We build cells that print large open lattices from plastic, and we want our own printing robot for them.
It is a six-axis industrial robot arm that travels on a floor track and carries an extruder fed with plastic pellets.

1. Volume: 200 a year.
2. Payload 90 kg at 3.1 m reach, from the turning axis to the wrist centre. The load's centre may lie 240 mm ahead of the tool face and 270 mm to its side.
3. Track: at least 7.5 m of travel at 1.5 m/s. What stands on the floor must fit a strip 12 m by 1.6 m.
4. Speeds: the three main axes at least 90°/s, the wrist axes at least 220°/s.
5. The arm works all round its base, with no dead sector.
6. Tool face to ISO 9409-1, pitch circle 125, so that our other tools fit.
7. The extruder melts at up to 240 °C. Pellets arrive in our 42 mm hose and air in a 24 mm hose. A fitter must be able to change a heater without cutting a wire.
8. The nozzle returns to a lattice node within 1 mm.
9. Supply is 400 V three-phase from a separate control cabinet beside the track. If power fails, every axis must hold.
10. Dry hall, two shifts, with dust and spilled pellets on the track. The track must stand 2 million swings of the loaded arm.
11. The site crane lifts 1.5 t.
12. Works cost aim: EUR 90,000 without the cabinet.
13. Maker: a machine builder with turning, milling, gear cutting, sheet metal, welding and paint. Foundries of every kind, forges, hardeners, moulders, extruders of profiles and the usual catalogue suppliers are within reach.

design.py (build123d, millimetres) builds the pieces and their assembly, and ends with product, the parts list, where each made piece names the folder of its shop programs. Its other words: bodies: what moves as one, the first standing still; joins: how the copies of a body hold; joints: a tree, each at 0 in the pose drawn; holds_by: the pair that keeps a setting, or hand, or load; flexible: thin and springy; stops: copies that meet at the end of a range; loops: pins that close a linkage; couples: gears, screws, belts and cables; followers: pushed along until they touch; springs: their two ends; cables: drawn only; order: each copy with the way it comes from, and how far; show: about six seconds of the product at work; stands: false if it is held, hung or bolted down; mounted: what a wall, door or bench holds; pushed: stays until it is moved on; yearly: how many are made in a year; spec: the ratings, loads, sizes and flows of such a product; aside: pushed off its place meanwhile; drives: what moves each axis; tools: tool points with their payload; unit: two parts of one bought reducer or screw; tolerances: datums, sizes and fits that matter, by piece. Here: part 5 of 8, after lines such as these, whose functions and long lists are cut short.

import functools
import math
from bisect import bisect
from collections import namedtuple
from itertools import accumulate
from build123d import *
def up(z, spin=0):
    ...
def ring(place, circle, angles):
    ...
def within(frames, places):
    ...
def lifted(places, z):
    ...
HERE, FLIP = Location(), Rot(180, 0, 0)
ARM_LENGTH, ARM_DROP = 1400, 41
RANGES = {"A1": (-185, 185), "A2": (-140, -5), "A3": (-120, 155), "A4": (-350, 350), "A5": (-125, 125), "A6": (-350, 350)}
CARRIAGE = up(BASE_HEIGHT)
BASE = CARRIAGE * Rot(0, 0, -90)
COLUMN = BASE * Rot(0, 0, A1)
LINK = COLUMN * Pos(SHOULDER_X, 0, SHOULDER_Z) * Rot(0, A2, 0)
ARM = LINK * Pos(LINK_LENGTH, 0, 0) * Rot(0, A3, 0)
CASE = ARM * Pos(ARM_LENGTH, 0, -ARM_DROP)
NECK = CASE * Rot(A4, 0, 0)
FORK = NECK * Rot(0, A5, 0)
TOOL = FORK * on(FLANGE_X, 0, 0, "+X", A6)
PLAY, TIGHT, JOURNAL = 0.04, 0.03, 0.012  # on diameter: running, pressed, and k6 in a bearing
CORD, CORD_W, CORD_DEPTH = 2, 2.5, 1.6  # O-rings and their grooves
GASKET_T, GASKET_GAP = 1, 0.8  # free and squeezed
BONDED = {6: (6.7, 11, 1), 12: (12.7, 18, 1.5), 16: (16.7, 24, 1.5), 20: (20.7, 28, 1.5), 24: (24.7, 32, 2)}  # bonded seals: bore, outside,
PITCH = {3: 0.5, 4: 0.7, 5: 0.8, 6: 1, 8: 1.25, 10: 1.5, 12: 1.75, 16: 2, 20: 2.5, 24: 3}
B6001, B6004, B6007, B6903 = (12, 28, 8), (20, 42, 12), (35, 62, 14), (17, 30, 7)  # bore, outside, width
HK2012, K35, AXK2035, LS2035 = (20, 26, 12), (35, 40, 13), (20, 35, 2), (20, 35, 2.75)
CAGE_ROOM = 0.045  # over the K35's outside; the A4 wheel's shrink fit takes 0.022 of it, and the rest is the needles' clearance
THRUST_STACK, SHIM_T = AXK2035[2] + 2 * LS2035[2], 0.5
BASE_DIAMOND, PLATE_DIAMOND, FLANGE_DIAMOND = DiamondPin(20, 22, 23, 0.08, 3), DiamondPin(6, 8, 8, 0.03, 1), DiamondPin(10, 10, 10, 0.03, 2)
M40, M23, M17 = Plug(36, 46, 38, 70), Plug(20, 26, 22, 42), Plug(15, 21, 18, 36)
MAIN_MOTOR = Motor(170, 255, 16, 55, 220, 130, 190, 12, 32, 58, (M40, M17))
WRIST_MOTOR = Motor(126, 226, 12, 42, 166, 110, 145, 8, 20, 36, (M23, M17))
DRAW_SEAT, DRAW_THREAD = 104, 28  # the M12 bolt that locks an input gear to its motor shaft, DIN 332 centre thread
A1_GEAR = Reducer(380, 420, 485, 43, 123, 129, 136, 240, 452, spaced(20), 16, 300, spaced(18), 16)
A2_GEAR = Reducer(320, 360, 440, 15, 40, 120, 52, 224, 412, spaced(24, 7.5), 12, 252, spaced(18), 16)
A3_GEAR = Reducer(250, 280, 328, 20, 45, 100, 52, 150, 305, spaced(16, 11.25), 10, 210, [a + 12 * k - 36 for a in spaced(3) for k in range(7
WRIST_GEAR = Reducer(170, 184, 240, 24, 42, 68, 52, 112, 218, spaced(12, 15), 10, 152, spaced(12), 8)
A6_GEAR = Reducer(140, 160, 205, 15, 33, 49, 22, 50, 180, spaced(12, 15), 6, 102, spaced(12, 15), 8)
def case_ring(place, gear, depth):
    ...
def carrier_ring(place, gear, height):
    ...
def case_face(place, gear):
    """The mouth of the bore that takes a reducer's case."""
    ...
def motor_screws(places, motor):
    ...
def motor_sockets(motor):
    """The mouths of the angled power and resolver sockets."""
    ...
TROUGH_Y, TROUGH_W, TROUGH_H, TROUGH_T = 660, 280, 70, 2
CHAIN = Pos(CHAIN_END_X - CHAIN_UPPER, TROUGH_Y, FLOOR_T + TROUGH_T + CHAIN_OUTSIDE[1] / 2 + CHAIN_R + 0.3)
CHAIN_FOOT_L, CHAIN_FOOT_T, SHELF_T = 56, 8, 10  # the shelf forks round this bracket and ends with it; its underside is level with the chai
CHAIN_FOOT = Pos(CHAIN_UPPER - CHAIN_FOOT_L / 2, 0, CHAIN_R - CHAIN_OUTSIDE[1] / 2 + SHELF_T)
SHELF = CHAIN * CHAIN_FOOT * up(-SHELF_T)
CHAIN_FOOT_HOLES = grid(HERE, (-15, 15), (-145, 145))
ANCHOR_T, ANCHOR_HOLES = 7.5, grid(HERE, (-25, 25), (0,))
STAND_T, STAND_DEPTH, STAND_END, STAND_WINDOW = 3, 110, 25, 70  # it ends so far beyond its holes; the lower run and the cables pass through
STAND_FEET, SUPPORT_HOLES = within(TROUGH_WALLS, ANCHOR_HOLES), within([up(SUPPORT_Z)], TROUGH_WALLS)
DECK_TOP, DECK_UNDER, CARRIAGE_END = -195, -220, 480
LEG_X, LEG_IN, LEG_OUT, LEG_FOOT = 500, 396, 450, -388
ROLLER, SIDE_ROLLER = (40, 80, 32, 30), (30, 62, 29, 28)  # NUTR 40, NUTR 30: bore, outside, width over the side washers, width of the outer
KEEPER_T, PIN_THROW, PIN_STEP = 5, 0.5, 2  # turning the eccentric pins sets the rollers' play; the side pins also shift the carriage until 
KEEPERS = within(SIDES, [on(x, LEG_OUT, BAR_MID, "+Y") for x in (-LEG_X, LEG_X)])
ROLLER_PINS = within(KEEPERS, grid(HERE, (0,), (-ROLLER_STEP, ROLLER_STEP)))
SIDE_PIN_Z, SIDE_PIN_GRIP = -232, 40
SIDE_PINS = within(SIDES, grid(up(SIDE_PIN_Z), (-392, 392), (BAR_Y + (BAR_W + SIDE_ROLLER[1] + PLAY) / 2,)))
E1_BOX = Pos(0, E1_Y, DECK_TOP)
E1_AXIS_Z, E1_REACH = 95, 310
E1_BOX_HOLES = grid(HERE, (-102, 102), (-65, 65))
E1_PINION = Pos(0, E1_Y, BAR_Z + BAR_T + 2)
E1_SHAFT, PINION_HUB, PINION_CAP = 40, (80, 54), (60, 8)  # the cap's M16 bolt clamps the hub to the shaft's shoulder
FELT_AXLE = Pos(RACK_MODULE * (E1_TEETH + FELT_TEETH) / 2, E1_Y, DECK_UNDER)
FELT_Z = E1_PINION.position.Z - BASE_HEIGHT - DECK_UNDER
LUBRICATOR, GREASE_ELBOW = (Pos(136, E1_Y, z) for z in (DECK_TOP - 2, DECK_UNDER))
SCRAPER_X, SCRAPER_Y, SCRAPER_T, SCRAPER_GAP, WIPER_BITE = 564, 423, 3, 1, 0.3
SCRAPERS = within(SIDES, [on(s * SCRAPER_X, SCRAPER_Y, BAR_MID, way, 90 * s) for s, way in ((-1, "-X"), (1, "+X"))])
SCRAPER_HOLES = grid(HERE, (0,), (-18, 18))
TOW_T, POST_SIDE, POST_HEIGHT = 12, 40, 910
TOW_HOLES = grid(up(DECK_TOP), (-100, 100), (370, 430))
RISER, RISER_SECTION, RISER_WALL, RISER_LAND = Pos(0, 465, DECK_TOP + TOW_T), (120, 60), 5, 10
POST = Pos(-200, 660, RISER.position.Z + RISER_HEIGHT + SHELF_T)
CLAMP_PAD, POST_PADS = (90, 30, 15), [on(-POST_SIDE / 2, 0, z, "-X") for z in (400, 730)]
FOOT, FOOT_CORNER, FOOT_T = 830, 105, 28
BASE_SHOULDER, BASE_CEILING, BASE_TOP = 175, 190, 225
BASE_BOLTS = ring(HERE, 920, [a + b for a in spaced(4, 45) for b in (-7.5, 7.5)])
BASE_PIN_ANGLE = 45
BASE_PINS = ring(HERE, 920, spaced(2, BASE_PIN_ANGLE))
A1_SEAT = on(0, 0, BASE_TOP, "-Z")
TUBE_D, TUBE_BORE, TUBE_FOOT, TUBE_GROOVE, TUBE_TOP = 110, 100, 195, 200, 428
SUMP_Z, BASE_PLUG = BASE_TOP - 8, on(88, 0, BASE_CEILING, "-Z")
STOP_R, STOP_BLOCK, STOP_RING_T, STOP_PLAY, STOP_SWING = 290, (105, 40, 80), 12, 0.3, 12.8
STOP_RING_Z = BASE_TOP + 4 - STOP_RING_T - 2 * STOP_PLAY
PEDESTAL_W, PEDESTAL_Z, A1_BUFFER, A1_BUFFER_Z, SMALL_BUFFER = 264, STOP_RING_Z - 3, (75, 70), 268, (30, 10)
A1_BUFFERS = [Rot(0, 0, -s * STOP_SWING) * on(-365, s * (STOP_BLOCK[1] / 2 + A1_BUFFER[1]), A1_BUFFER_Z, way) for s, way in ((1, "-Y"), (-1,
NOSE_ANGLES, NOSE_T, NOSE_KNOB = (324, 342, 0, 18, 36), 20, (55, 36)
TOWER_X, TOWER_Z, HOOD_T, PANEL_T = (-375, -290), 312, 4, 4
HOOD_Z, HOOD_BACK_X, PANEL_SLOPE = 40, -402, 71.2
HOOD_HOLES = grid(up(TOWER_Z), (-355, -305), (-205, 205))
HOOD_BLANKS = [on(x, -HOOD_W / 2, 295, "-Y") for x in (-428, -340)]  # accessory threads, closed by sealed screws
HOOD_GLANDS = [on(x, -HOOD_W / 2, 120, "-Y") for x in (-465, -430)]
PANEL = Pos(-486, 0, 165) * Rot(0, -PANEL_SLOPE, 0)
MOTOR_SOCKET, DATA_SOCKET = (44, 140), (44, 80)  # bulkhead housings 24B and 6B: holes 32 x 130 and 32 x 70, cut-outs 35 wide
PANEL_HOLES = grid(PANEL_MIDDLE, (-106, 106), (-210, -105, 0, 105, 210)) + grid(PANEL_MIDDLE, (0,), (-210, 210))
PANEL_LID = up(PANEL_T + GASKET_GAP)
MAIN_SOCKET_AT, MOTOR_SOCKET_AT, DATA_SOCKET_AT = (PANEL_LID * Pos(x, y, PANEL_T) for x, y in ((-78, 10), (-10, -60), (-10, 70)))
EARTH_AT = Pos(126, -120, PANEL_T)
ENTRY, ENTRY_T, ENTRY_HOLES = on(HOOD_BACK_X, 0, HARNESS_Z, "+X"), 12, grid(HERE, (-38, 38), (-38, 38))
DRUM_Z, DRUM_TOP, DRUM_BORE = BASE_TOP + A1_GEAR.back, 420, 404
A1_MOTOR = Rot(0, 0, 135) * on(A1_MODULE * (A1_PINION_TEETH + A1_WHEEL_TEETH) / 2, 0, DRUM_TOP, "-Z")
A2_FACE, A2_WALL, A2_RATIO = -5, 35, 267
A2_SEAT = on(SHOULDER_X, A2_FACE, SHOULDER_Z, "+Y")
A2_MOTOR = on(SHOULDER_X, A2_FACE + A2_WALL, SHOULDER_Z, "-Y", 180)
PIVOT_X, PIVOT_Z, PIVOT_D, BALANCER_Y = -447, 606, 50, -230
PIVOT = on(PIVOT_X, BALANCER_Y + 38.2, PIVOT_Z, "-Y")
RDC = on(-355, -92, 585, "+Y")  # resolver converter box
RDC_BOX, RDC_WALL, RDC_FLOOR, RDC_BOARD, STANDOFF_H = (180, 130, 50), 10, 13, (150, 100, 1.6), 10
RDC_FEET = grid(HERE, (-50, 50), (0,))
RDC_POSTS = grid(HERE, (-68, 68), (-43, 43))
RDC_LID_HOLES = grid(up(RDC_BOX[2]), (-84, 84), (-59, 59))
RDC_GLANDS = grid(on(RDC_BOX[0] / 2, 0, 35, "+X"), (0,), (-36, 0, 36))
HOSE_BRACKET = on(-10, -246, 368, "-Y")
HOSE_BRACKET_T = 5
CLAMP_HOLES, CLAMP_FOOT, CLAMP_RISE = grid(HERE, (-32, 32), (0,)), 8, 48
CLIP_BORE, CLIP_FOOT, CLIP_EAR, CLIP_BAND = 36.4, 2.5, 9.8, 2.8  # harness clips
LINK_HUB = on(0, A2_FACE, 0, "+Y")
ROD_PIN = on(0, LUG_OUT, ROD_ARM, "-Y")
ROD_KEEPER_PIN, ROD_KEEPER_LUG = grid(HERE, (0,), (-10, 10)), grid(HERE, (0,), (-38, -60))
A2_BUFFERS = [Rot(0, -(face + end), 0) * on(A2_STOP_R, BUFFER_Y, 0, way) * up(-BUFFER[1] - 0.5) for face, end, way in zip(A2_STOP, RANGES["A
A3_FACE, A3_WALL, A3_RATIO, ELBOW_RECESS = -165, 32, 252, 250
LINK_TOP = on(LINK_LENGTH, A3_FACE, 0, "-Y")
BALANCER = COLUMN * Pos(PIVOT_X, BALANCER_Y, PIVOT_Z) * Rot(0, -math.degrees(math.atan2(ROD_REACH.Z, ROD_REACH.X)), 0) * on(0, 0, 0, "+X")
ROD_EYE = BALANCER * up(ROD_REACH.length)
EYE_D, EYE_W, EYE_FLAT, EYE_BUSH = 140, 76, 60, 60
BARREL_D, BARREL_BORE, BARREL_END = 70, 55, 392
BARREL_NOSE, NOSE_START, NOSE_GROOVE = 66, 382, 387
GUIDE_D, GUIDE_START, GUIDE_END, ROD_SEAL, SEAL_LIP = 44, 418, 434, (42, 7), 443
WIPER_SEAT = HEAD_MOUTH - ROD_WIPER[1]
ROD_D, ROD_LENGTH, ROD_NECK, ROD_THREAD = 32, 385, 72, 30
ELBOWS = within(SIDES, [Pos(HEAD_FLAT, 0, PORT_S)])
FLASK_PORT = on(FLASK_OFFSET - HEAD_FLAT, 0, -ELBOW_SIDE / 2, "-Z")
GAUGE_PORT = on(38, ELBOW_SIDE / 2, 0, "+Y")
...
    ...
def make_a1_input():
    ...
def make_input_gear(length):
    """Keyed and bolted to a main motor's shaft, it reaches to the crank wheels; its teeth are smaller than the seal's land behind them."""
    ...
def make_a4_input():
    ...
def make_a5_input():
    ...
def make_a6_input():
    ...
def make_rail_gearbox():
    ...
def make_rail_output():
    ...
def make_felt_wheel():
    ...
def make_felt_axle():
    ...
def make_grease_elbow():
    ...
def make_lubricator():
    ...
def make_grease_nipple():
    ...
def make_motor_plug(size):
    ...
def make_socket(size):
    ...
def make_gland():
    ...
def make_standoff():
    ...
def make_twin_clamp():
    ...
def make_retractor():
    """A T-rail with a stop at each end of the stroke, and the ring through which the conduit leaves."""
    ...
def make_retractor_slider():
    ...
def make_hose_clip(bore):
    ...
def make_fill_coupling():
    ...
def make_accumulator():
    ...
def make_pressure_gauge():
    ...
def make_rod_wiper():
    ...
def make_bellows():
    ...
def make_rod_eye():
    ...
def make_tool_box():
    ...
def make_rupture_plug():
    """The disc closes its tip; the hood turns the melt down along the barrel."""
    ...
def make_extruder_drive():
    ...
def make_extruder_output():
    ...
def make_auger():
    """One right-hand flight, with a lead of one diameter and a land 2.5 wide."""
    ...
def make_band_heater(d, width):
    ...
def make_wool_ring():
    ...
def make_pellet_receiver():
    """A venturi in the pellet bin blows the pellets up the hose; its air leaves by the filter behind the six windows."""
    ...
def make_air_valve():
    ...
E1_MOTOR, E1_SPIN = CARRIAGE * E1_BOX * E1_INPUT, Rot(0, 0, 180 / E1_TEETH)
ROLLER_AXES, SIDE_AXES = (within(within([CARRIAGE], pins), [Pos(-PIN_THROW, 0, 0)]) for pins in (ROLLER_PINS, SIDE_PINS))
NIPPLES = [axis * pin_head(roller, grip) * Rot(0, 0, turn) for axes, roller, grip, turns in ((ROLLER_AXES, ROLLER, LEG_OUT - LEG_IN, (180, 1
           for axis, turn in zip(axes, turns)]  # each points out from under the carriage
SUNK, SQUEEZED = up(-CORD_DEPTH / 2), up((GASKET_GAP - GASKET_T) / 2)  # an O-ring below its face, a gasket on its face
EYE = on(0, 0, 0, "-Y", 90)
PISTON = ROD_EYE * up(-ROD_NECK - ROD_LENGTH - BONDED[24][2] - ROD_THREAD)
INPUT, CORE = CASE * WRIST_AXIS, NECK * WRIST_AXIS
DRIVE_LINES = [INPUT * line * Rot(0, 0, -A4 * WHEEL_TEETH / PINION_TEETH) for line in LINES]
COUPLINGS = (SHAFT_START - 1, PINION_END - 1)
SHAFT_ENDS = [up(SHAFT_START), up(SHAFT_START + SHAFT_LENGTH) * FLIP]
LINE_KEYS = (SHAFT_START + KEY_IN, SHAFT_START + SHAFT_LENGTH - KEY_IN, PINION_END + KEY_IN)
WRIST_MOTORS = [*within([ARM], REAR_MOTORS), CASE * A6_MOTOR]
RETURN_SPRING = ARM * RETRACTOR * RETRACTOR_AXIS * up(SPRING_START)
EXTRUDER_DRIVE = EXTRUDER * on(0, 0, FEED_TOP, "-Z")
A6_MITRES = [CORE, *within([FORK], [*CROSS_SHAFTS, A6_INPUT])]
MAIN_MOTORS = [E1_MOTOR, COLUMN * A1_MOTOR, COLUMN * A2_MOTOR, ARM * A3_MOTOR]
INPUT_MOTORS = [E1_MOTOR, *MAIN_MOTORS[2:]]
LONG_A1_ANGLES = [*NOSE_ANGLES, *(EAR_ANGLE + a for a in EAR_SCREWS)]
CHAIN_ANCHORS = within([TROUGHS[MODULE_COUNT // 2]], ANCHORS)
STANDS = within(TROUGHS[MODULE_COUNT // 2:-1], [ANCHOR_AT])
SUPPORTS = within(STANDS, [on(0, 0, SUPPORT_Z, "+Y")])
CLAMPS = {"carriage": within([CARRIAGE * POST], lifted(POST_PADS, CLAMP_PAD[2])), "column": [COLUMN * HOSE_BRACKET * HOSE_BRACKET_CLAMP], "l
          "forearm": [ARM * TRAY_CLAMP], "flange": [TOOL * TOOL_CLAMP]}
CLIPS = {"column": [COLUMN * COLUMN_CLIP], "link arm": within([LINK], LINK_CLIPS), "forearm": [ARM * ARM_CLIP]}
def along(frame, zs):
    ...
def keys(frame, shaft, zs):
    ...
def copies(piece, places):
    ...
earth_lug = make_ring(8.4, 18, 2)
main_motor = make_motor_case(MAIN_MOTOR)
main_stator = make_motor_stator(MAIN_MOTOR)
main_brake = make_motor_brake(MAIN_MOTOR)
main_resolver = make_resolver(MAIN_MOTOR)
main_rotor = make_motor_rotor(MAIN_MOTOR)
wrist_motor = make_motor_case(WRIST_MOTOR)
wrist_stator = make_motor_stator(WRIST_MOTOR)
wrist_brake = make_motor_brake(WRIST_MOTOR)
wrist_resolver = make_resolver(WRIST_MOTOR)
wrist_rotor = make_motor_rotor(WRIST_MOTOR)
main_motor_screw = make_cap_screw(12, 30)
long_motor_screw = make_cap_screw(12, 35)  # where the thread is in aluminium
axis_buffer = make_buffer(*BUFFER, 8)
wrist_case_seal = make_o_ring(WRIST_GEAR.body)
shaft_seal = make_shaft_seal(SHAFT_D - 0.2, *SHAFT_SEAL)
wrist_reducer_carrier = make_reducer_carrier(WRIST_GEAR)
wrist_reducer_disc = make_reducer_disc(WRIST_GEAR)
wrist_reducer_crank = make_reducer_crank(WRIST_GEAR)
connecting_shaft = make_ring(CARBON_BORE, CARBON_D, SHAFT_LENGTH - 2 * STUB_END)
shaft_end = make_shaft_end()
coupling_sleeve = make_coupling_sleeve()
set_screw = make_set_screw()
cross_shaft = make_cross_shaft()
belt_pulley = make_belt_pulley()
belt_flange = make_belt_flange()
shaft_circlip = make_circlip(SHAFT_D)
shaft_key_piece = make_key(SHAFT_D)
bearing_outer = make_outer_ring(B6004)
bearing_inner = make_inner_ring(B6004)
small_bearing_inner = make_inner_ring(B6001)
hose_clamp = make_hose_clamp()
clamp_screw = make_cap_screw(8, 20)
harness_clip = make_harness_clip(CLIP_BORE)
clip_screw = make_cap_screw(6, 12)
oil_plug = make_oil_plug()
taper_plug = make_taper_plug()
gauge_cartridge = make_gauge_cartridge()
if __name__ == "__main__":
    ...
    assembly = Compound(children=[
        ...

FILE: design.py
        *copies(make_cap_screw(8, 12), within(CHAIN_ANCHORS, lifted(ANCHOR_HOLES, STAND_T))),  # Anchor screw
        *copies(make_chain_stand(), STANDS),  # Chain stand
        *copies(make_hex_bolt(8, 20), within(STANDS[1:], within(STAND_FEET, [up(-TROUGH_T) * FLIP]))),  # Stand bolt
        *copies(make_lock_nut(), within(STANDS[1:], lifted(STAND_FEET, STAND_T))),  # Stand nut
        *copies(make_support_axle(), SUPPORTS),  # Support axle
        *copies(make_support_roller(), SUPPORTS),  # Support roller
        *copies(make_cap_screw(8, 16), within(STANDS, lifted(SUPPORT_HOLES, STAND_T))),  # Support screw
        SHELF * make_chain_shelf(),  # Chain shelf-1
        *copies(make_cap_screw(8, 20), within([CHAIN * CHAIN_FOOT], lifted(CHAIN_FOOT_HOLES, CHAIN_FOOT_T))),  # Chain screw
        CARRIAGE * make_carriage(),  # Carriage-1
        *copies(make_track_roller(ROLLER), lifted(ROLLER_AXES, LEG_IN - LEG_OUT - ROLLER[2])),  # Track roller
        *copies(make_roller_pin(), ROLLER_AXES),  # Roller pin
        *copies(make_roller_keeper(), within([CARRIAGE], KEEPERS)),  # Roller keeper
        *copies(make_cap_screw(16, 30), within([CARRIAGE], lifted(ROLLER_PINS, KEEPER_T))),  # Roller screw
        *copies(make_track_roller(SIDE_ROLLER), lifted(SIDE_AXES, -SIDE_PIN_GRIP - SIDE_ROLLER[2])),  # Side roller
        *copies(make_side_pin(), SIDE_AXES),  # Side pin
        *copies(make_ring(13, 37, 3), within([CARRIAGE], SIDE_PINS)),  # Side washer
        *copies(make_hex_bolt(12, 20), within([CARRIAGE], lifted(SIDE_PINS, 3))),  # Side bolt
        CARRIAGE * E1_BOX * make_rail_gearbox(),  # Rail gearbox-1
        E1_MOTOR * make_input_gear(E1_REACH - 50.1),  # Rail gearbox input-1
        CARRIAGE * E1_BOX * E1_SPIN * make_rail_output(),  # Rail gearbox output-1
        E1_PINION * E1_SPIN * make_rack_pinion(),  # Rack pinion-1
        E1_PINION * FLIP * make_pinion_cap(),  # Pinion cap-1
        E1_PINION * FLIP * up(PINION_CAP[1]) * make_hex_bolt(16, 40),  # Pinion bolt-1
        CARRIAGE * FELT_AXLE * make_felt_axle(),  # Felt axle-1
        CARRIAGE * FELT_AXLE * up(FELT_Z) * make_felt_wheel(),  # Felt wheel-1
        CARRIAGE * LUBRICATOR * make_lubricator(),  # Lubricator-1
        CARRIAGE * GREASE_ELBOW * make_grease_elbow(),  # Grease elbow-1
        *copies(make_grease_nipple(), NIPPLES),  # Grease nipple
        *copies(make_wiper(), within([CARRIAGE], within(SCRAPERS, [SQUEEZED]))),  # Wiper
        *copies(make_scraper(), within([CARRIAGE], lifted(SCRAPERS, GASKET_GAP))),  # Scraper
        *copies(make_cap_screw(6, 16), within([CARRIAGE], within(SCRAPERS, lifted(SCRAPER_HOLES, GASKET_GAP + SCRAPER_T)))),  # Scraper screw
        *copies(make_cap_screw(12, 40), within([CARRIAGE * E1_BOX * up(16)], E1_BOX_HOLES)),  # Gearbox screw
        CARRIAGE * up(DECK_TOP) * make_tow_plate(),  # Tow plate-1
        *copies(make_hex_bolt(12, 25), within([CARRIAGE], lifted(TOW_HOLES, TOW_T))),  # Tow bolt
        CARRIAGE * RISER * make_tow_riser(),  # Tow riser-1
        CARRIAGE * POST * make_hose_post(),  # Hose post-1
        *copies(make_clamp_pad(), within([CARRIAGE * POST], POST_PADS)),  # Clamp pad
        CARRIAGE * POST * up(POST_HEIGHT) * make_tube_plug(),  # Post cap-1
        BASE * make_base(),  # Base-1
        *copies(make_ring(25, 44, 4), within([BASE], lifted(BASE_BOLTS, FOOT_T - 1))),  # Base washer
        *copies(make_hex_bolt(24, 60), within([BASE], lifted(BASE_BOLTS, FOOT_T + 3))),  # Base bolt
        BASE * BASE_PINS[0] * up(-BASE_DIAMOND.shank) * make_dowel(20, 45),  # Base pin-1
        BASE * BASE_PINS[1] * Rot(0, 0, BASE_PIN_ANGLE) * make_diamond_pin(BASE_DIAMOND),  # Base diamond pin-1
        BASE * make_cable_tube(),  # Cable tube-1
        BASE * up(TUBE_GROOVE) * make_o_ring(TUBE_D - 2 * CORD),  # Tube foot seal-1
        BASE * up(BASE_TOP) * SUNK * make_o_ring(A1_GEAR.pilot),  # A1 carrier seal-1
        BASE * up(STOP_RING_Z + STOP_PLAY) * make_trailing_ring(),  # Trailing ring-1
        BASE * Pos(-STOP_R, 0, STOP_RING_Z + STOP_PLAY + STOP_RING_T) * make_trailing_stop(),  # Trailing stop-1
        *copies(make_buffer(*A1_BUFFER, 12), within([BASE], A1_BUFFERS)),  # A1 buffer
        *copies(make_buffer(*SMALL_BUFFER, 8), within([FORK], A5_BUFFERS)),  # Small buffer
        BASE * make_connector_hood(),  # Connector hood-1
        BASE * PANEL * make_panel_frame(),  # Panel frame-1
        BASE * PANEL * up(PANEL_T) * SQUEEZED * make_panel_gasket(),  # Panel gasket-1
        BASE * PANEL * PANEL_LID * make_connector_panel(),  # Connector panel-1
        *copies(make_cap_screw(5, 10), within([BASE * PANEL * PANEL_LID], lifted(PANEL_HOLES, PANEL_T))),  # Panel screw
        BASE * ENTRY * up(-PANEL_T) * make_hood_back(),  # Hood back-1
        BASE * up(HOOD_Z) * make_hood_floor(),  # Hood floor-1
        BASE * ENTRY * make_cable_entry(),  # Cable entry-1
        *copies(make_cap_screw(4, 16), within([BASE * ENTRY], lifted(ENTRY_HOLES, ENTRY_T))),  # Entry screw
        BASE * PANEL * MAIN_SOCKET_AT * make_socket(MOTOR_SOCKET),  # Main motor socket-1
        *copies(make_cap_screw(8, 16), within([BASE], lifted(HOOD_HOLES, HOOD_T))),  # Hood screw
        *copies(make_washer_screw(6, 6, (12, 1.5)), within([BASE], HOOD_BLANKS)),  # Blanking screw
        BASE * PANEL * MOTOR_SOCKET_AT * make_socket(MOTOR_SOCKET),  # Motor socket-1
        BASE * PANEL * DATA_SOCKET_AT * make_socket(DATA_SOCKET),  # Data socket-1
        *copies(make_cap_screw(4, 8), within([BASE * PANEL], lifted(SOCKET_HOLES, 4))),  # Socket screw
        BASE * PANEL * EARTH_AT * earth_lug,  # Earth lug-1
        TOOL * TOOL_EARTH * earth_lug,  # Earth lug-2
        BASE * PANEL * EARTH_AT * up(2) * make_cap_screw(8, 16),  # Earth screw-1
        *copies(make_lock_nut(), within(CLAMPS["column"], within(CLAMP_HOLES, [up(-HOSE_BRACKET_T) * FLIP])) + within(CLAMPS["forearm"], within(CLAMP_HOLES, [up(-TRAY_T) * FLIP]))),  # Lock nut
        COLUMN * A1_SEAT * make_reducer_case(A1_GEAR, notched=True),  # A1 reducer case-1
        BASE * A1_SEAT * make_reducer_carrier(A1_GEAR),  # A1 reducer carrier-1
        *copies(make_reducer_disc(A1_GEAR), disc_places(BASE * A1_SEAT, A1_GEAR)),  # A1 reducer disc
        *copies(make_reducer_crank(A1_GEAR), within([BASE * A1_SEAT], crank_places(A1_GEAR))),  # A1 reducer crank
        COLUMN * A1_SEAT * make_a1_input(),  # A1 centre gear-1
        COLUMN * make_column(),  # Column-1
        *copies(make_cap_screw(16, 100), ring(COLUMN * A1_SEAT * up(-A1_GEAR.front), A1_GEAR.outer_circle, [a for a in A1_GEAR.outer_angles if a not in LONG_A1_ANGLES])),  # A1 case screw
        COLUMN * A1_SEAT * up(-A1_GEAR.front) * make_stop_nose(),  # Stop nose-1
        *copies(make_cap_screw(16, 120), ring(COLUMN * A1_SEAT * up(NOSE_T - A1_GEAR.front), A1_GEAR.outer_circle, LONG_A1_ANGLES)),  # Nose screw
        COLUMN * GAUGE_EAR * make_gauge_ear(),  # Gauge ear-1
        *copies(make_cap_screw(16, 60), carrier_ring(BASE * A1_SEAT, A1_GEAR, BASE_TOP - BASE_CEILING)),  # A1 carrier screw
        COLUMN * up(DRUM_Z + 62) * FLIP * make_shaft_seal(TUBE_D - 0.3, 130, 12),  # Tube seal-1
        COLUMN * case_face(A1_SEAT, A1_GEAR) * SUNK * make_o_ring(A1_GEAR.body),  # A1 case seal-1
        COLUMN * A2_SEAT * FLIP * SUNK * make_o_ring(A2_GEAR.pilot),  # A2 carrier seal-1
        *copies(make_o_ring(MAIN_MOTOR.pilot), within([COLUMN * A1_MOTOR, COLUMN * A2_MOTOR], [FLIP * SUNK])),  # Main motor seal
        COLUMN * A1_MOTOR * up(MAIN_MOTOR.reach - 34) * make_a1_pinion(),  # A1 pinion-1
        E1_MOTOR * main_motor,  # Main motor-1
        COLUMN * A1_MOTOR * main_motor,  # Main motor-2
        COLUMN * A2_MOTOR * main_motor,  # Main motor-3
        ARM * A3_MOTOR * main_motor,  # Main motor-4
        E1_MOTOR * up(84 - MAIN_MOTOR.length) * main_stator,  # Main stator-1
        COLUMN * A1_MOTOR * up(84 - MAIN_MOTOR.length) * main_stator,  # Main stator-2
        COLUMN * A2_MOTOR * up(84 - MAIN_MOTOR.length) * main_stator,  # Main stator-3
        ARM * A3_MOTOR * up(84 - MAIN_MOTOR.length) * main_stator,  # Main stator-4
        E1_MOTOR * up(39 - MAIN_MOTOR.length) * main_brake,  # Main brake-1
        COLUMN * A1_MOTOR * up(39 - MAIN_MOTOR.length) * main_brake,  # Main brake-2
        COLUMN * A2_MOTOR * up(39 - MAIN_MOTOR.length) * main_brake,  # Main brake-3
        ARM * A3_MOTOR * up(39 - MAIN_MOTOR.length) * main_brake,  # Main brake-4
        E1_MOTOR * up(12 - MAIN_MOTOR.length) * main_resolver,  # Main resolver-1
        COLUMN * A1_MOTOR * up(12 - MAIN_MOTOR.length) * main_resolver,  # Main resolver-2
        COLUMN * A2_MOTOR * up(12 - MAIN_MOTOR.length) * main_resolver,  # Main resolver-3
        ARM * A3_MOTOR * up(12 - MAIN_MOTOR.length) * main_resolver,  # Main resolver-4
        E1_MOTOR * main_rotor,  # Main rotor-1
        COLUMN * A1_MOTOR * main_rotor,  # Main rotor-2
        COLUMN * A2_MOTOR * main_rotor,  # Main rotor-3
        ARM * A3_MOTOR * main_rotor,  # Main rotor-4
        ARM * REAR_MOTORS[0] * wrist_motor,  # Wrist motor-1
        ARM * REAR_MOTORS[1] * wrist_motor,  # Wrist motor-2
        CASE * A6_MOTOR * wrist_motor,  # Wrist motor-3
        ARM * REAR_MOTORS[0] * up(84 - WRIST_MOTOR.length) * wrist_stator,  # Wrist stator-1
        ARM * REAR_MOTORS[1] * up(84 - WRIST_MOTOR.length) * wrist_stator,  # Wrist stator-2
        CASE * A6_MOTOR * up(84 - WRIST_MOTOR.length) * wrist_stator,  # Wrist stator-3
        ARM * REAR_MOTORS[0] * up(39 - WRIST_MOTOR.length) * wrist_brake,  # Wrist brake-1
        ARM * REAR_MOTORS[1] * up(39 - WRIST_MOTOR.length) * wrist_brake,  # Wrist brake-2
        CASE * A6_MOTOR * up(39 - WRIST_MOTOR.length) * wrist_brake,  # Wrist brake-3
        ARM * REAR_MOTORS[0] * up(12 - WRIST_MOTOR.length) * wrist_resolver,  # Wrist resolver-1
        ARM * REAR_MOTORS[1] * up(12 - WRIST_MOTOR.length) * wrist_resolver,  # Wrist resolver-2
        CASE * A6_MOTOR * up(12 - WRIST_MOTOR.length) * wrist_resolver,  # Wrist resolver-3
        DRIVE_LINES[0] * up(ARM_BACK - ARM_LENGTH) * wrist_rotor,  # Wrist rotor-1
        DRIVE_LINES[1] * up(ARM_BACK - ARM_LENGTH) * wrist_rotor,  # Wrist rotor-2
        CORE * up(PLATE_BACK) * wrist_rotor,  # Wrist rotor-3
        *copies(long_motor_screw, motor_screws([E1_MOTOR], MAIN_MOTOR)),  # Long motor screw
        *copies(main_motor_screw, motor_screws([COLUMN * A1_MOTOR], MAIN_MOTOR)),  # Main motor screw
        *copies(main_motor_screw, motor_screws([COLUMN * A2_MOTOR], MAIN_MOTOR)),  # Main motor screw
        *copies(long_motor_screw, motor_screws([ARM * A3_MOTOR], MAIN_MOTOR)),  # Long motor screw
        *copies(make_cap_screw(8, 25), motor_screws(WRIST_MOTORS, WRIST_MOTOR)),  # Wrist motor screw
        *copies(make_motor_plug(M40), within(MAIN_MOTORS, motor_sockets(MAIN_MOTOR)[:1])),  # Main motor plug
        *copies(make_motor_plug(M23), within(WRIST_MOTORS, motor_sockets(WRIST_MOTOR)[:1]) + [EXTRUDER_DRIVE * DRIVE_SOCKETS[0]]),  # Motor plug
        *copies(make_motor_plug(M17), within(MAIN_MOTORS, motor_sockets(MAIN_MOTOR)[1:]) + within(WRIST_MOTORS, motor_sockets(WRIST_MOTOR)[1:]) + [EXTRUDER_DRIVE * DRIVE_SOCKETS[1]]),  # Resolver plug
        *copies(make_ring(*BONDED[12]), lifted(INPUT_MOTORS, DRAW_SEAT)),  # Draw bolt seal
        *copies(make_cap_screw(12, 70), lifted(INPUT_MOTORS, DRAW_SEAT + BONDED[12][2])),  # Draw bolt
        COLUMN * RDC * make_converter_box(),  # Converter box-1
        *copies(make_ring(*BONDED[6]), within([COLUMN * RDC], lifted(RDC_FEET, RDC_FLOOR))),  # Box screw seal
        *copies(make_cap_screw(6, 25), within([COLUMN * RDC], lifted(RDC_FEET, RDC_FLOOR + BONDED[6][2]))),  # Box screw
        *copies(make_standoff(), within([COLUMN * RDC], lifted(RDC_POSTS, RDC_FLOOR))),  # Standoff
        COLUMN * RDC * up(RDC_FLOOR + STANDOFF_H) * make_converter_board(),  # Converter board-1
        *copies(make_cap_screw(3, 6), within([COLUMN * RDC], lifted(RDC_POSTS, RDC_FLOOR + STANDOFF_H + RDC_BOARD[2]))),  # Board screw
        COLUMN * RDC * up(RDC_BOX[2]) * SQUEEZED * make_lid_gasket(),  # Lid gasket-1
        COLUMN * RDC * up(RDC_BOX[2] + GASKET_GAP) * make_converter_lid(),  # Converter lid-1
        *copies(make_cap_screw(4, 12), within([COLUMN * RDC], lifted(RDC_LID_HOLES, GASKET_GAP + 2))),  # Lid screw
        *copies(make_gland(), within([COLUMN * RDC], RDC_GLANDS) + within([BASE], HOOD_GLANDS)),  # Cable gland

        COLUMN * HOSE_BRACKET * make_hose_bracket(),  # Hose bracket-1
        *copies(make_cap_screw(8, 14), within([COLUMN * HOSE_BRACKET], lifted(CLAMP_HOLES, HOSE_BRACKET_T))),  # Bracket screw
        LINK * LINK_HUB * make_reducer_case(A2_GEAR),  # A2 reducer case-1
        COLUMN * A2_SEAT * make_reducer_carrier(A2_GEAR),  # A2 reducer carrier-1
        *copies(make_reducer_disc(A2_GEAR), disc_places(COLUMN * A2_SEAT, A2_GEAR)),  # A2 reducer disc
        *copies(make_reducer_crank(A2_GEAR), within([COLUMN * A2_SEAT], crank_places(A2_GEAR))),  # A2 reducer crank
        COLUMN * A2_MOTOR * make_input_gear(A2_WALL + A2_GEAR.length + 3),  # A2 input gear-1
        LINK * LINK_HUB * make_reducer_cap(A2_GEAR),  # A2 reducer cap-1
        LINK * case_face(LINK_HUB, A2_GEAR) * SUNK * make_o_ring(A2_GEAR.body),  # A2 case seal-1
        *copies(make_cap_screw(16, 60), carrier_ring(COLUMN * A2_SEAT, A2_GEAR, A2_WALL)),  # A2 carrier screw
        COLUMN * PIVOT * make_pivot_pin(),  # Pivot pin-1
        COLUMN * PIVOT * up(PIVOT_END) * make_pivot_cap(),  # Pivot cap-1
        *copies(make_cap_screw(10, 20), within([COLUMN * PIVOT], lifted(PIVOT_HOLES, KEEPER_T))),  # Pivot screw
        BALANCER * EYE * make_cylinder_eye(),  # Cylinder eye-1
        BALANCER * EYE * up(-EYE_W / 2) * make_ring(PIVOT_D + PLAY, EYE_BUSH, EYE_W),  # Eye bush-1
        BALANCER * make_cylinder_barrel(),  # Cylinder barrel-1
        BALANCER * make_cylinder_head(),  # Cylinder head-1
        BALANCER * up(NOSE_GROOVE) * make_o_ring(BARREL_NOSE - 2 * CORD),  # Barrel seal-1
        BALANCER * up(SEAL_LIP - ROD_SEAL[1]) * make_ring(ROD_D - 1.6, *ROD_SEAL),  # Rod seal-1
        BALANCER * up(WIPER_SEAT) * make_rod_wiper(),  # Rod wiper-1
        BALANCER * make_guide_bush(),  # Guide bush-1
        *copies(make_flask_elbow(), within([BALANCER], ELBOWS)),  # Flask elbow
        *copies(make_ring(*BONDED[20]), within([BALANCER], within(ELBOWS, [FLASK_PORT]))),  # Flask seal
        BALANCER * ELBOWS[0] * GAUGE_PORT * make_ring(*BONDED[16]),  # Gauge seal-1
        *copies(make_accumulator(), within([BALANCER], within(ELBOWS, [FLASK_PORT * up(BONDED[20][2])]))),  # Accumulator
        BALANCER * ELBOWS[0] * GAUGE_PORT * up(BONDED[16][2]) * make_pressure_gauge(),  # Pressure gauge-1
        BALANCER * BELLOWS * make_bellows(),  # Bellows-1
        BALANCER * BELLOWS * up(1.5, 180) * make_hose_clip(BELLOWS_CUFF),  # Bellows clip-1
        BALANCER * FILL_PORT * make_fill_coupling(),  # Fill coupling-1
        ROD_EYE * up(-ROD_NECK) * make_piston_rod(),  # Piston rod-1
        PISTON * up(ROD_THREAD) * make_ring(*BONDED[24]),  # Piston bore seal-1
        PISTON * make_piston(),  # Piston-1
        PISTON * up(12.7) * make_ring(BARREL_BORE - 8, BARREL_BORE + 1.2, 4.6),  # Piston seal-1
        ROD_EYE * make_rod_eye(),  # Rod eye-1
        LINK * make_link_arm(),  # Link arm-1
        *copies(make_cap_screw(12, 40), case_ring(LINK * LINK_HUB, A2_GEAR, A2_GEAR.front)),  # A2 case screw
        LINK * ROD_PIN * make_rod_pin(),  # Rod pin-1
        LINK * ROD_PIN * make_rod_keeper(),  # Rod keeper-1
        *copies(make_cap_screw(8, 16), within([LINK * ROD_PIN * up(KEEPER_T)], ROD_KEEPER_PIN + ROD_KEEPER_LUG)),  # Keeper screw
        *copies(axis_buffer, within([LINK], A2_BUFFERS)),  # Axis buffer
        *copies(axis_buffer, within([ARM], A3_BUFFERS)),  # Axis buffer
        ARM * A3_SEAT * make_reducer_case(A3_GEAR),  # A3 reducer case-1
        LINK * LINK_TOP * make_reducer_carrier(A3_GEAR),  # A3 reducer carrier-1
        *copies(make_reducer_disc(A3_GEAR), disc_places(LINK * LINK_TOP, A3_GEAR)),  # A3 reducer disc
        *copies(make_reducer_crank(A3_GEAR), within([LINK * LINK_TOP], crank_places(A3_GEAR))),  # A3 reducer crank
        ARM * A3_MOTOR * make_input_gear(206),  # A3 input gear-1
        LINK * LINK_TOP * FLIP * SUNK * make_o_ring(A3_GEAR.pilot),  # A3 carrier seal-1
        *copies(make_cap_screw(12, 55), carrier_ring(LINK * LINK_TOP, A3_GEAR, A3_WALL)),  # A3 carrier screw
        ARM * make_forearm(),  # Forearm-1
        *copies(make_cap_screw(10, 45), case_ring(ARM * A3_SEAT, A3_GEAR, A3_GEAR.front)),  # A3 case screw
        ARM * A3_SEAT * up(-A3_GEAR.back - 66) * make_shaft_seal(49.8, 72, 8),  # A3 seal-1
        ARM * case_face(A3_SEAT, A3_GEAR) * SUNK * make_o_ring(A3_GEAR.body),  # A3 case seal-1
        ARM * ARM_GROMMET * make_grommet(),  # Grommet-1
        ARM * make_hose_tray(),  # Hose tray-1
        *copies(make_cap_screw(10, 20), within([ARM], lifted(ARM_PADS, TRAY_T))),  # Tray screw
        ARM * RETRACTOR * make_retractor(),  # Retractor-1
        ARM * RETRACTOR * Pos(SLIDER_X, 0) * make_retractor_slider(),  # Retractor slider-1
        RETURN_SPRING * make_return_spring(),  # Return spring-1
        *copies(make_cap_screw(8, 16), within([ARM * RETRACTOR], lifted(RETRACTOR_HOLES, TRAY_T))),  # Retractor screw
        ARM * ARM_CLAMP * make_twin_clamp(),  # Twin clamp-1
        ARM * make_hose_cover(),  # Hose cover-1
        ARM * make_front_hose_cover(),  # Front hose cover-1
        *copies(make_clinch_nut(), within([ARM], CLINCH_NUTS)),  # Clinch nut
        *copies(make_cap_screw(6, 10), within([ARM], HOSE_COVER_HOLES)),  # Cover screw
        INPUT * make_motor_plate(),  # Motor plate-1
        INPUT * make_wrist_case(),  # Wrist case-1
        INPUT * up(CASE_BACK) * SUNK * make_plate_seal(),  # Plate seal-1
        INPUT * PLATE_PINS[0] * up(-PLATE_DIAMOND.shank) * make_dowel(6, 16),  # Plate pin-1
        INPUT * PLATE_PINS[1] * Rot(0, 0, PLATE_PIN_ANGLE) * make_diamond_pin(PLATE_DIAMOND),  # Plate diamond pin-1
        CASE * A6_MOTOR * FLIP * SUNK * make_o_ring(WRIST_MOTOR.pilot),  # Wrist motor seal-1
        CASE * case_face(A4_SEAT, WRIST_GEAR) * SUNK * wrist_case_seal,  # Wrist case seal-1
        FORK * case_face(A5_SEAT, WRIST_GEAR) * SUNK * wrist_case_seal,  # Wrist case seal-2
        *copies(make_o_ring(WRIST_GEAR.pilot), within([NECK * A4_SEAT, NECK * A5_SEAT], [FLIP * SUNK])),  # Wrist carrier seal
        *copies(make_cap_screw(8, 30), within([INPUT], lifted(PLATE_SCREWS, -9))),  # Plate screw
        *copies(shaft_seal, lifted(DRIVE_LINES, PLATE_SEAT)),  # Shaft seal
        NECK * HEAD_SEAL * FLIP * shaft_seal,  # Shaft seal-3
        FORK * FORK_SEAL * up(-1) * FLIP * shaft_seal,  # Shaft seal-4
        CASE * A4_SEAT * make_reducer_case(WRIST_GEAR, pinned=True),  # A4 reducer case-1
        FORK * A5_SEAT * make_reducer_case(WRIST_GEAR),  # A5 reducer case-1
        NECK * A4_SEAT * wrist_reducer_carrier,  # Wrist reducer carrier-1
        NECK * A5_SEAT * wrist_reducer_carrier,  # Wrist reducer carrier-2
        *copies(wrist_reducer_disc, disc_places(NECK * A4_SEAT, WRIST_GEAR)),  # Wrist reducer disc
        *copies(wrist_reducer_disc, disc_places(NECK * A5_SEAT, WRIST_GEAR)),  # Wrist reducer disc
        *copies(wrist_reducer_crank, within([NECK * A4_SEAT], crank_places(WRIST_GEAR))),  # Wrist reducer crank
        *copies(wrist_reducer_crank, within([NECK * A5_SEAT], crank_places(WRIST_GEAR))),  # Wrist reducer crank
        CORE * make_a4_input(),  # A4 input sleeve-1
        NECK * A5_INPUT * make_a5_input(),  # A5 input shaft-1
        FORK * A5_SEAT * make_reducer_cap(WRIST_GEAR, ANVIL_WAY),  # A5 reducer cap-1
        *copies(make_cap_screw(10, 35), ring(CASE * A4_SEAT * up(-WRIST_GEAR.front), WRIST_GEAR.outer_circle, SHORT_ANGLES)),  # A4 case screw
        *copies(make_cap_screw(10, 200), ring(CASE * A4_SEAT * up(-WRIST_GEAR.front), WRIST_GEAR.outer_circle, LONG_ANGLES)),  # Wrist screw
        DRIVE_LINES[0] * up(SHAFT_START + STUB_END) * connecting_shaft,  # Connecting shaft-1
        DRIVE_LINES[1] * up(SHAFT_START + STUB_END) * connecting_shaft,  # Connecting shaft-2
        *copies(shaft_end, within([DRIVE_LINES[0]], SHAFT_ENDS)),  # Shaft end
        *copies(shaft_end, within([DRIVE_LINES[1]], SHAFT_ENDS)),  # Shaft end
        *copies(coupling_sleeve, along(DRIVE_LINES[0], COUPLINGS)),  # Coupling sleeve
        *copies(coupling_sleeve, along(DRIVE_LINES[1], COUPLINGS)),  # Coupling sleeve
        CORE * up(CORE_START - 1) * coupling_sleeve,  # Coupling sleeve-5
        *copies(set_screw, within(along(DRIVE_LINES[0], COUPLINGS), SLEEVE_SCREWS)[1:]),  # Set screw
        *copies(set_screw, within(along(DRIVE_LINES[1], COUPLINGS), SLEEVE_SCREWS)[1:]),  # Set screw
        CORE * up(CORE_START - 1) * SLEEVE_SCREWS[1] * set_screw,  # Set screw-7
        DRIVE_LINES[0] * make_a4_pinion(),  # A4 pinion-1
        DRIVE_LINES[1] * make_a5_pinion(),  # A5 pinion-1
        CORE * up(A4_WHEEL_AT) * make_a4_wheel(),  # A4 wheel-1
        CORE * up(A5_WHEEL_AT) * make_a5_wheel(),  # A5 wheel-1
        CORE * make_a5_tube(),  # A5 tube-1
        CORE * make_mitre_gear(TUBE_MITRE),  # Tube mitre-1
        NECK * A5_INPUT * make_mitre_gear(A5_MITRE),  # A5 mitre-1
        CORE * make_a6_shaft(),  # A6 shaft-1
        *copies(make_mitre_gear(A6_MITRE), A6_MITRES),  # A6 mitre
        *copies(make_washer_screw(5, 12, (20, 1.5)), lifted(A6_MITRES, mitre_dish(A6_MITRE)[1])),  # Mitre screw
        *copies(make_key(MITRE_SEAT), within(A6_MITRES, [key_place(MITRE_SEAT, MITRE_KEY)])),  # Mitre key
        *copies(make_ring(MITRE_SEAT + 0.1, 19, SHIM_T), lifted(A6_MITRES[1:], MITRE_SHOULDER)),  # Small shim
        *copies(make_ring(SHAFT_D + 0.1, 28, SHIM_T), [CORE * up(MITRE_SHOULDER), NECK * A5_INPUT * up(-A5_MITRE.back - SHIM_T)]),  # Mitre shim
        CORE * up(TUBE_SHIM) * make_ring(TUBE_OD + 0.1, 45, SHIM_T),  # Tube shim-1
        FORK * CROSS_SHAFTS[0] * cross_shaft,  # Cross shaft-1
        FORK * CROSS_SHAFTS[1] * cross_shaft,  # Cross shaft-2
        FORK * CROSS_SHAFTS[0] * up(PULLEY_AT) * belt_pulley,  # Belt pulley-1
        FORK * CROSS_SHAFTS[1] * up(PULLEY_AT) * belt_pulley,  # Belt pulley-2
        FORK * CROSS_SHAFTS[0] * up(PULLEY_AT - PULLEY_RIM[1]) * belt_flange,  # Belt flange-1
        FORK * CROSS_SHAFTS[1] * up(PULLEY_AT - PULLEY_RIM[1]) * belt_flange,  # Belt flange-2
        FORK * IDLER * make_idler_eccentric(),  # Idler eccentric-1
        *copies(make_ring(*B6903), along(FORK * IDLER, IDLER_BEARINGS)),  # Idler bearing
        FORK * IDLER * up(BELT_FLOOR - PULLEY_AT) * FLIP * make_idler_pulley(),  # Idler pulley-1
        FORK * IDLER_BOLT * up(IDLER_H) * make_hex_bolt(6, 30),  # Idler bolt-1
        FORK * CROSS_SHAFTS[0] * up(CROSS_CLIP) * shaft_circlip,  # Shaft circlip-1
        FORK * CROSS_SHAFTS[1] * up(CROSS_CLIP) * shaft_circlip,  # Shaft circlip-2
        *copies(make_circlip(TUBE_OD), along(CORE, TUBE_CLIPS)),  # Tube circlip
        FORK * BELT * make_belt(),  # Belt-1
        *copies(shaft_key_piece, keys(DRIVE_LINES[0], SHAFT_D, LINE_KEYS)),  # Shaft key
        *copies(shaft_key_piece, keys(DRIVE_LINES[1], SHAFT_D, LINE_KEYS)),  # Shaft key
        CORE * key_place(SHAFT_D, CORE_START + KEY_IN) * shaft_key_piece,  # Shaft key-7
        *copies(shaft_key_piece, within(within([FORK], CROSS_SHAFTS), [key_place(SHAFT_D, PULLEY_KEY)])),  # Shaft key
        NECK * A5_INPUT * key_place(SHAFT_D, MITRE_KEY + A6_MITRE.back - A5_MITRE.back) * shaft_key_piece,  # Shaft key-10
        *copies(make_key(TUBE_OD), keys(CORE, TUBE_OD, TUBE_KEYS)),  # Tube key
        *copies(bearing_outer, lifted(DRIVE_LINES, CASE_BACK - B6004[2])),  # Bearing outer
        *copies(bearing_outer, within(within([FORK], CROSS_SHAFTS), along(HERE, CROSS_BEARINGS))),  # Bearing outer
        DRIVE_LINES[0] * up(CASE_BACK - B6004[2]) * bearing_inner,  # Bearing inner-1
        DRIVE_LINES[1] * up(CASE_BACK - B6004[2]) * bearing_inner,  # Bearing inner-2
        *copies(bearing_inner, along(FORK * CROSS_SHAFTS[0], CROSS_BEARINGS)),  # Bearing inner
        *copies(bearing_inner, along(FORK * CROSS_SHAFTS[1], CROSS_BEARINGS)),  # Bearing inner
        *copies(make_outer_ring(B6001), lifted(DRIVE_LINES, CASE_WALL)),  # Small bearing outer
        DRIVE_LINES[0] * up(CASE_WALL) * small_bearing_inner,  # Small bearing inner-1
        DRIVE_LINES[1] * up(CASE_WALL) * small_bearing_inner,  # Small bearing inner-2
        *copies(make_ring(22.5, 27.5, WAVE_H), lifted(DRIVE_LINES, CASE_WALL + B6001[2])),  # Wave spring
        *copies(make_ring(AXK2035[0] + 0.1, AXK2035[1] - 0.3, AXK2035[2]), along(CORE * up(LS2035[2]), THRUST_STACKS)),  # Thrust bearing
        *copies(make_ring(LS2035[0] + 0.1, LS2035[1] - 0.3, LS2035[2]), within(along(CORE, THRUST_STACKS), [HERE, up(THRUST_STACK - LS2035[2])])),  # Thrust washer
        *copies(make_bore_clip(B6004[1]), within([FORK], FORK_CLIPS)),  # Fork circlip
        NECK * NECK_CLIP * make_bore_clip(B6007[1]),  # Neck circlip-1
        CORE * up(TUBE_BEARING) * make_outer_ring(B6007),  # Tube bearing outer-1
        CORE * up(TUBE_BEARING) * make_inner_ring(B6007),  # Tube bearing inner-1
        CORE * up(TUBE_END - HK2012[2]) * make_ring(HK2012[0] + PLAY, *HK2012[1:]),  # Needle bearing-1
        INPUT * up(A4_WHEEL_AT - 2) * make_ring(K35[0] + CAGE_ROOM, K35[1] + CAGE_ROOM, K35[2]),  # Sleeve bearing-1
        NECK * make_wrist_neck(),  # Wrist neck-1
        *copies(make_washer_screw(8, 40, NECK_WASHER), carrier_ring(NECK * A4_SEAT, WRIST_GEAR, NECK_FOOT_T)),  # Neck screw
        *copies(make_washer_screw(8, 40, NECK_WASHER), within([NECK], HEAD_SCREWS)),  # Head screw
        FORK * make_wrist_fork(),  # Wrist fork-1
        FORK * ROUND_COVER * make_round_cover(),  # Round cover-1
        *copies(make_washer_screw(10, 60, COVER_WASHER), ring(FORK * ROUND_COVER * up(ROUND_COVER_GRIP), WRIST_GEAR.outer_circle, WRIST_GEAR.outer_angles)),  # Round cover screw
        FORK * OVAL_COVER * SQUEEZED * make_oval_gasket(),  # Oval gasket-1
        FORK * OVAL_COVER * up(GASKET_GAP) * make_oval_cover(),  # Oval cover-1
        *copies(make_cap_screw(6, 25), within([FORK], lifted(OVAL_SCREWS, GASKET_GAP + 13))),  # Oval cover screw
        FORK * A6_SEAT * make_reducer_case(A6_GEAR),  # A6 reducer case-1
        TOOL * up(-FLANGE_T) * make_reducer_carrier(A6_GEAR),  # A6 reducer carrier-1
        *copies(make_reducer_disc(A6_GEAR), disc_places(TOOL * up(-FLANGE_T), A6_GEAR)),  # A6 reducer disc
        *copies(make_reducer_crank(A6_GEAR), within([TOOL * up(-FLANGE_T)], crank_places(A6_GEAR))),  # A6 reducer crank
        FORK * A6_INPUT * make_a6_input(),  # A6 input shaft-1
        FORK * case_face(A6_SEAT, A6_GEAR) * SUNK * make_o_ring(A6_GEAR.body),  # A6 case seal-1
        *copies(make_cap_screw(6, 30), case_ring(FORK * A6_SEAT, A6_GEAR, A6_GEAR.front)),  # A6 case screw
        TOOL * make_tool_flange(),  # Tool flange-1
        TOOL * up(-FLANGE_T) * FLIP * SUNK * make_o_ring(A6_GEAR.pilot),  # A6 carrier seal-1
        TOOL * up(-12.5) * make_end_cap(),  # Flange cap-1
        *copies(make_cap_screw(8, 25), carrier_ring(TOOL, A6_GEAR, -9)),  # Flange screw
        TOOL * Pos(FLANGE_CIRCLE / 2, 0, 0) * make_diamond_pin(FLANGE_DIAMOND),  # Flange pin-1
        TOOL * make_tool_spacer(),  # Tool spacer-1
        TOOL * up(SPACER_H) * make_tool_plate(),  # Tool plate-1
        *copies(make_cap_screw(10, 70), within([TOOL], TOOL_SCREWS)),  # Tool screw
        EXTRUDER * make_feed_block(),  # Feed block-1
        EXTRUDER * FEED_PORT * up(-FEED_SOCKET) * make_feed_pipe(),  # Feed pipe-1
        EXTRUDER * RECEIVER * make_pellet_receiver(),  # Pellet receiver-1
        EXTRUDER * RECEIVER * up(98) * make_ring(106, 120, 48),  # Receiver filter-1
        EXTRUDER * make_melt_barrel(),  # Melt barrel-1
        EXTRUDER * up(PLATE_UNDER) * make_barrel_flange(),  # Barrel flange-1
        *copies(make_cap_screw(8, 40), within([EXTRUDER * up(PLATE_UNDER + MELT_FLANGE[1])], MELT_SCREWS)),  # Barrel screw
        EXTRUDER * make_nozzle_lance(),  # Nozzle lance-1
        EXTRUDER * make_nozzle(),  # Nozzle-1
        EXTRUDER_DRIVE * make_extruder_drive(),  # Extruder drive-1
        EXTRUDER_DRIVE * make_extruder_output(),  # Extruder drive output-1
        *copies(make_cap_screw(5, 16), within([EXTRUDER], lifted(DRIVE_SCREWS, 8))),  # Drive screw
        EXTRUDER * make_auger(),  # Auger-1
        *copies(make_band_heater(MELT_D, HEATER_W), along(EXTRUDER, HEATERS)),  # Band heater
        EXTRUDER * up(NOZZLE_HEATER) * make_band_heater(NOZZLE_D, NOZZLE_HEATER_W),  # Nozzle heater-1
        EXTRUDER * up(LANCE_HEATER) * make_band_heater(LANCE_BODY, LANCE_HEATER_W),  # Lance heater-1
        TOOL * TOOL_EARTH * up(2) * make_cap_screw(8, 12),  # Tool earth screw-1
        *copies(make_ring(MELT_D + 8, 80, 74), along(EXTRUDER, JACKETS)),  # Foil jacket
        *copies(make_wool_ring(), along(EXTRUDER, WOOL_RINGS)),  # Wool ring

        EXTRUDER * RUPTURE_PORT * make_rupture_plug(),  # Rupture plug-1
        EXTRUDER * INLET_MOUTH * up(16) * make_hose_clip(INLET_CUFF),  # Inlet clip-1
        TOOL * TOOL_BOX * make_tool_box(),  # Tool junction box-1
        *copies(make_cap_screw(5, 20), within([TOOL * TOOL_BOX], lifted(TOOL_BOX_HOLES, TOOL_PLATE_T))),  # Junction box screw
        TOOL * TOOL_BOX * TRUNK_SOCKET * make_motor_plug(M40),  # Trunk plug-1
        *copies(make_motor_plug(M17), within([TOOL * TOOL_BOX], LEAD_SOCKETS)),  # Lead plug
        TOOL * VALVE * make_air_valve(),  # Air valve-1
        *copies(make_cap_screw(8, 20), within([TOOL * VALVE], lifted(VALVE_HOLES, CLAMP_FOOT))),  # Valve screw
        *copies(hose_clamp, CLAMPS["carriage"]),  # Hose clamp
        *copies(hose_clamp, CLAMPS["column"]),  # Hose clamp
        *copies(hose_clamp, CLAMPS["link arm"]),  # Hose clamp
        *copies(hose_clamp, CLAMPS["forearm"]),  # Hose clamp
        *copies(hose_clamp, CLAMPS["flange"]),  # Hose clamp
        *copies(make_cap_screw(8, 25), within(CLAMPS["column"] + CLAMPS["forearm"], lifted(CLAMP_HOLES, CLAMP_FOOT))),  # Clamp bolt
        *copies(clamp_screw, within(CLAMPS["carriage"], lifted(CLAMP_HOLES, CLAMP_FOOT))),  # Clamp screw
        *copies(clamp_screw, within(CLAMPS["link arm"], lifted(CLAMP_HOLES, CLAMP_FOOT))),  # Clamp screw
        *copies(clamp_screw, within([ARM * ARM_CLAMP], lifted(CLAMP_HOLES, CLAMP_FOOT))),  # Clamp screw
        *copies(clamp_screw, within(CLAMPS["flange"], lifted(CLAMP_HOLES, CLAMP_FOOT))),  # Clamp screw
        *copies(harness_clip, CLIPS["column"]),  # Harness clip
        *copies(harness_clip, CLIPS["link arm"]),  # Harness clip
        *copies(harness_clip, CLIPS["forearm"]),  # Harness clip
        *copies(clip_screw, lifted(CLIPS["column"], CLIP_FOOT)),  # Clip screw
        *copies(clip_screw, lifted(CLIPS["link arm"], CLIP_FOOT)),  # Clip screw
        *copies(clip_screw, lifted(CLIPS["forearm"], CLIP_FOOT)),  # Clip screw
        *copies(make_harness_clip(LEAD_CLIP_BORE), [ARM * LEAD_CLIP, TOOL * TOOL_CLIP]),  # Lead clip
        ARM * LEAD_CLIP * up(CLIP_FOOT) * clip_screw,  # Clip screw-5
        TOOL * TOOL_CLIP * up(CLIP_FOOT) * clip_screw,  # Clip screw-6
        BASE * BASE_PLUG * oil_plug,  # Oil plug-1
        COLUMN * COLUMN_PLUGS[1] * oil_plug,  # Oil plug-2
        ARM * ARM_PLUG * oil_plug,  # Oil plug-3
        *copies(oil_plug, within([FORK * ROUND_COVER], COVER_PLUGS)),  # Oil plug
        BALANCER * ELBOWS[1] * GAUGE_PORT * oil_plug,  # Oil plug-6
        COLUMN * COLUMN_PLUGS[0] * taper_plug,  # Taper plug-1
        *copies(taper_plug, within([LINK], LINK_PLUGS)),  # Taper plug
        INPUT * CASE_PLUG * taper_plug,  # Taper plug-4
        FORK * FORK_PLUG * taper_plug,  # Taper plug-5
        *copies(taper_plug, within([FORK], [MITRE_ACCESS * up(-0.5), *HEAD_ACCESS, OVAL_COVER * up(GASKET_GAP) * PROBE_PLUG])),  # Taper plug
        NECK * NECK_ACCESS * taper_plug,  # Taper plug-10
        FORK * FORK_GAUGES[1] * make_gauge_bridge(),  # Gauge bridge-1
        *copies(make_cap_screw(6, 20), within([FORK * BRIDGE_PAD], lifted(BRIDGE_HOLES, BRIDGE_T))),  # Bridge screw
        *copies(gauge_cartridge, within([COLUMN], [GAUGE_EAR * EAR_GAUGE, COLUMN_GAUGE])),  # Gauge cartridge
        LINK * LINK_GAUGE * gauge_cartridge,  # Gauge cartridge-3
        NECK * NECK_GAUGE * gauge_cartridge,  # Gauge cartridge-4
        *copies(gauge_cartridge, within([FORK], FORK_GAUGES)),  # Gauge cartridge
        CARRIAGE * E1_GAUGE * gauge_cartridge,  # Gauge cartridge-7
    ])


def names(piece, last, first=1):
    return [f"{piece}-{k}" for k in range(first, last + 1)]


def at(frame, *point):
    return list((frame * Pos(*point)).position) if point else list(frame.position)


def way(frame, *direction):
    return list((frame * Pos(*(direction or (0, 0, 1)))).position - frame.position)


def male(d, z0, z1, pitch=None):
    return {"male": True, "d": d, "pitch": pitch or PITCH[d], "from": [0, 0, z0], "to": [0, 0, z1]}


def female(d, places, depth, pitch=None):
    return [{"male": False, "d": d, "pitch": pitch or PITCH[d], "from": at(place), "to": at(place, 0, 0, -depth)} for place in places]


def carrier_threads(gear):
    return female(gear.inner_screw, carrier_ring(HERE, gear, 0), -reducer_layers(gear)[0])


def hinge(name, parent, child, frame, drawn=None):
    joint = {"name": name, "type": "hinge", "on": parent, "moves": child, "at": at(frame), "axis": way(frame)}
    return joint if drawn is None else {**joint, "range": [end - drawn for end in RANGES[name]]}


def spins(name, parent, frame):
    return hinge(name, parent, name, frame)


def pairs(firsts, seconds, how):
    """Joins each copy to its partner, or all to one."""
    seconds = listed(seconds)
    return [[first, seconds[k * len(seconds) // len(firsts)], how] for k, first in enumerate(firsts)]


def put(what, frame=HERE, travel=150):
    """These come in along the frame's z, from above it or, with a negative travel, from below."""
    return {"put": what, "from": way(frame, 0, 0, math.copysign(1, travel)), "travel": abs(travel)}


def steer(what, frame, *moves):
    return {"put": what, "path": [way(frame, *move) for move in moves]}


def bench(name, first, *then):
    return {"group": name, "steps": [{"put": first}, *then]}


def motor_unit(size, k):
    return [f"{size} {part}-{k}" for part in ("motor", "stator", "brake", "resolver", "rotor")]
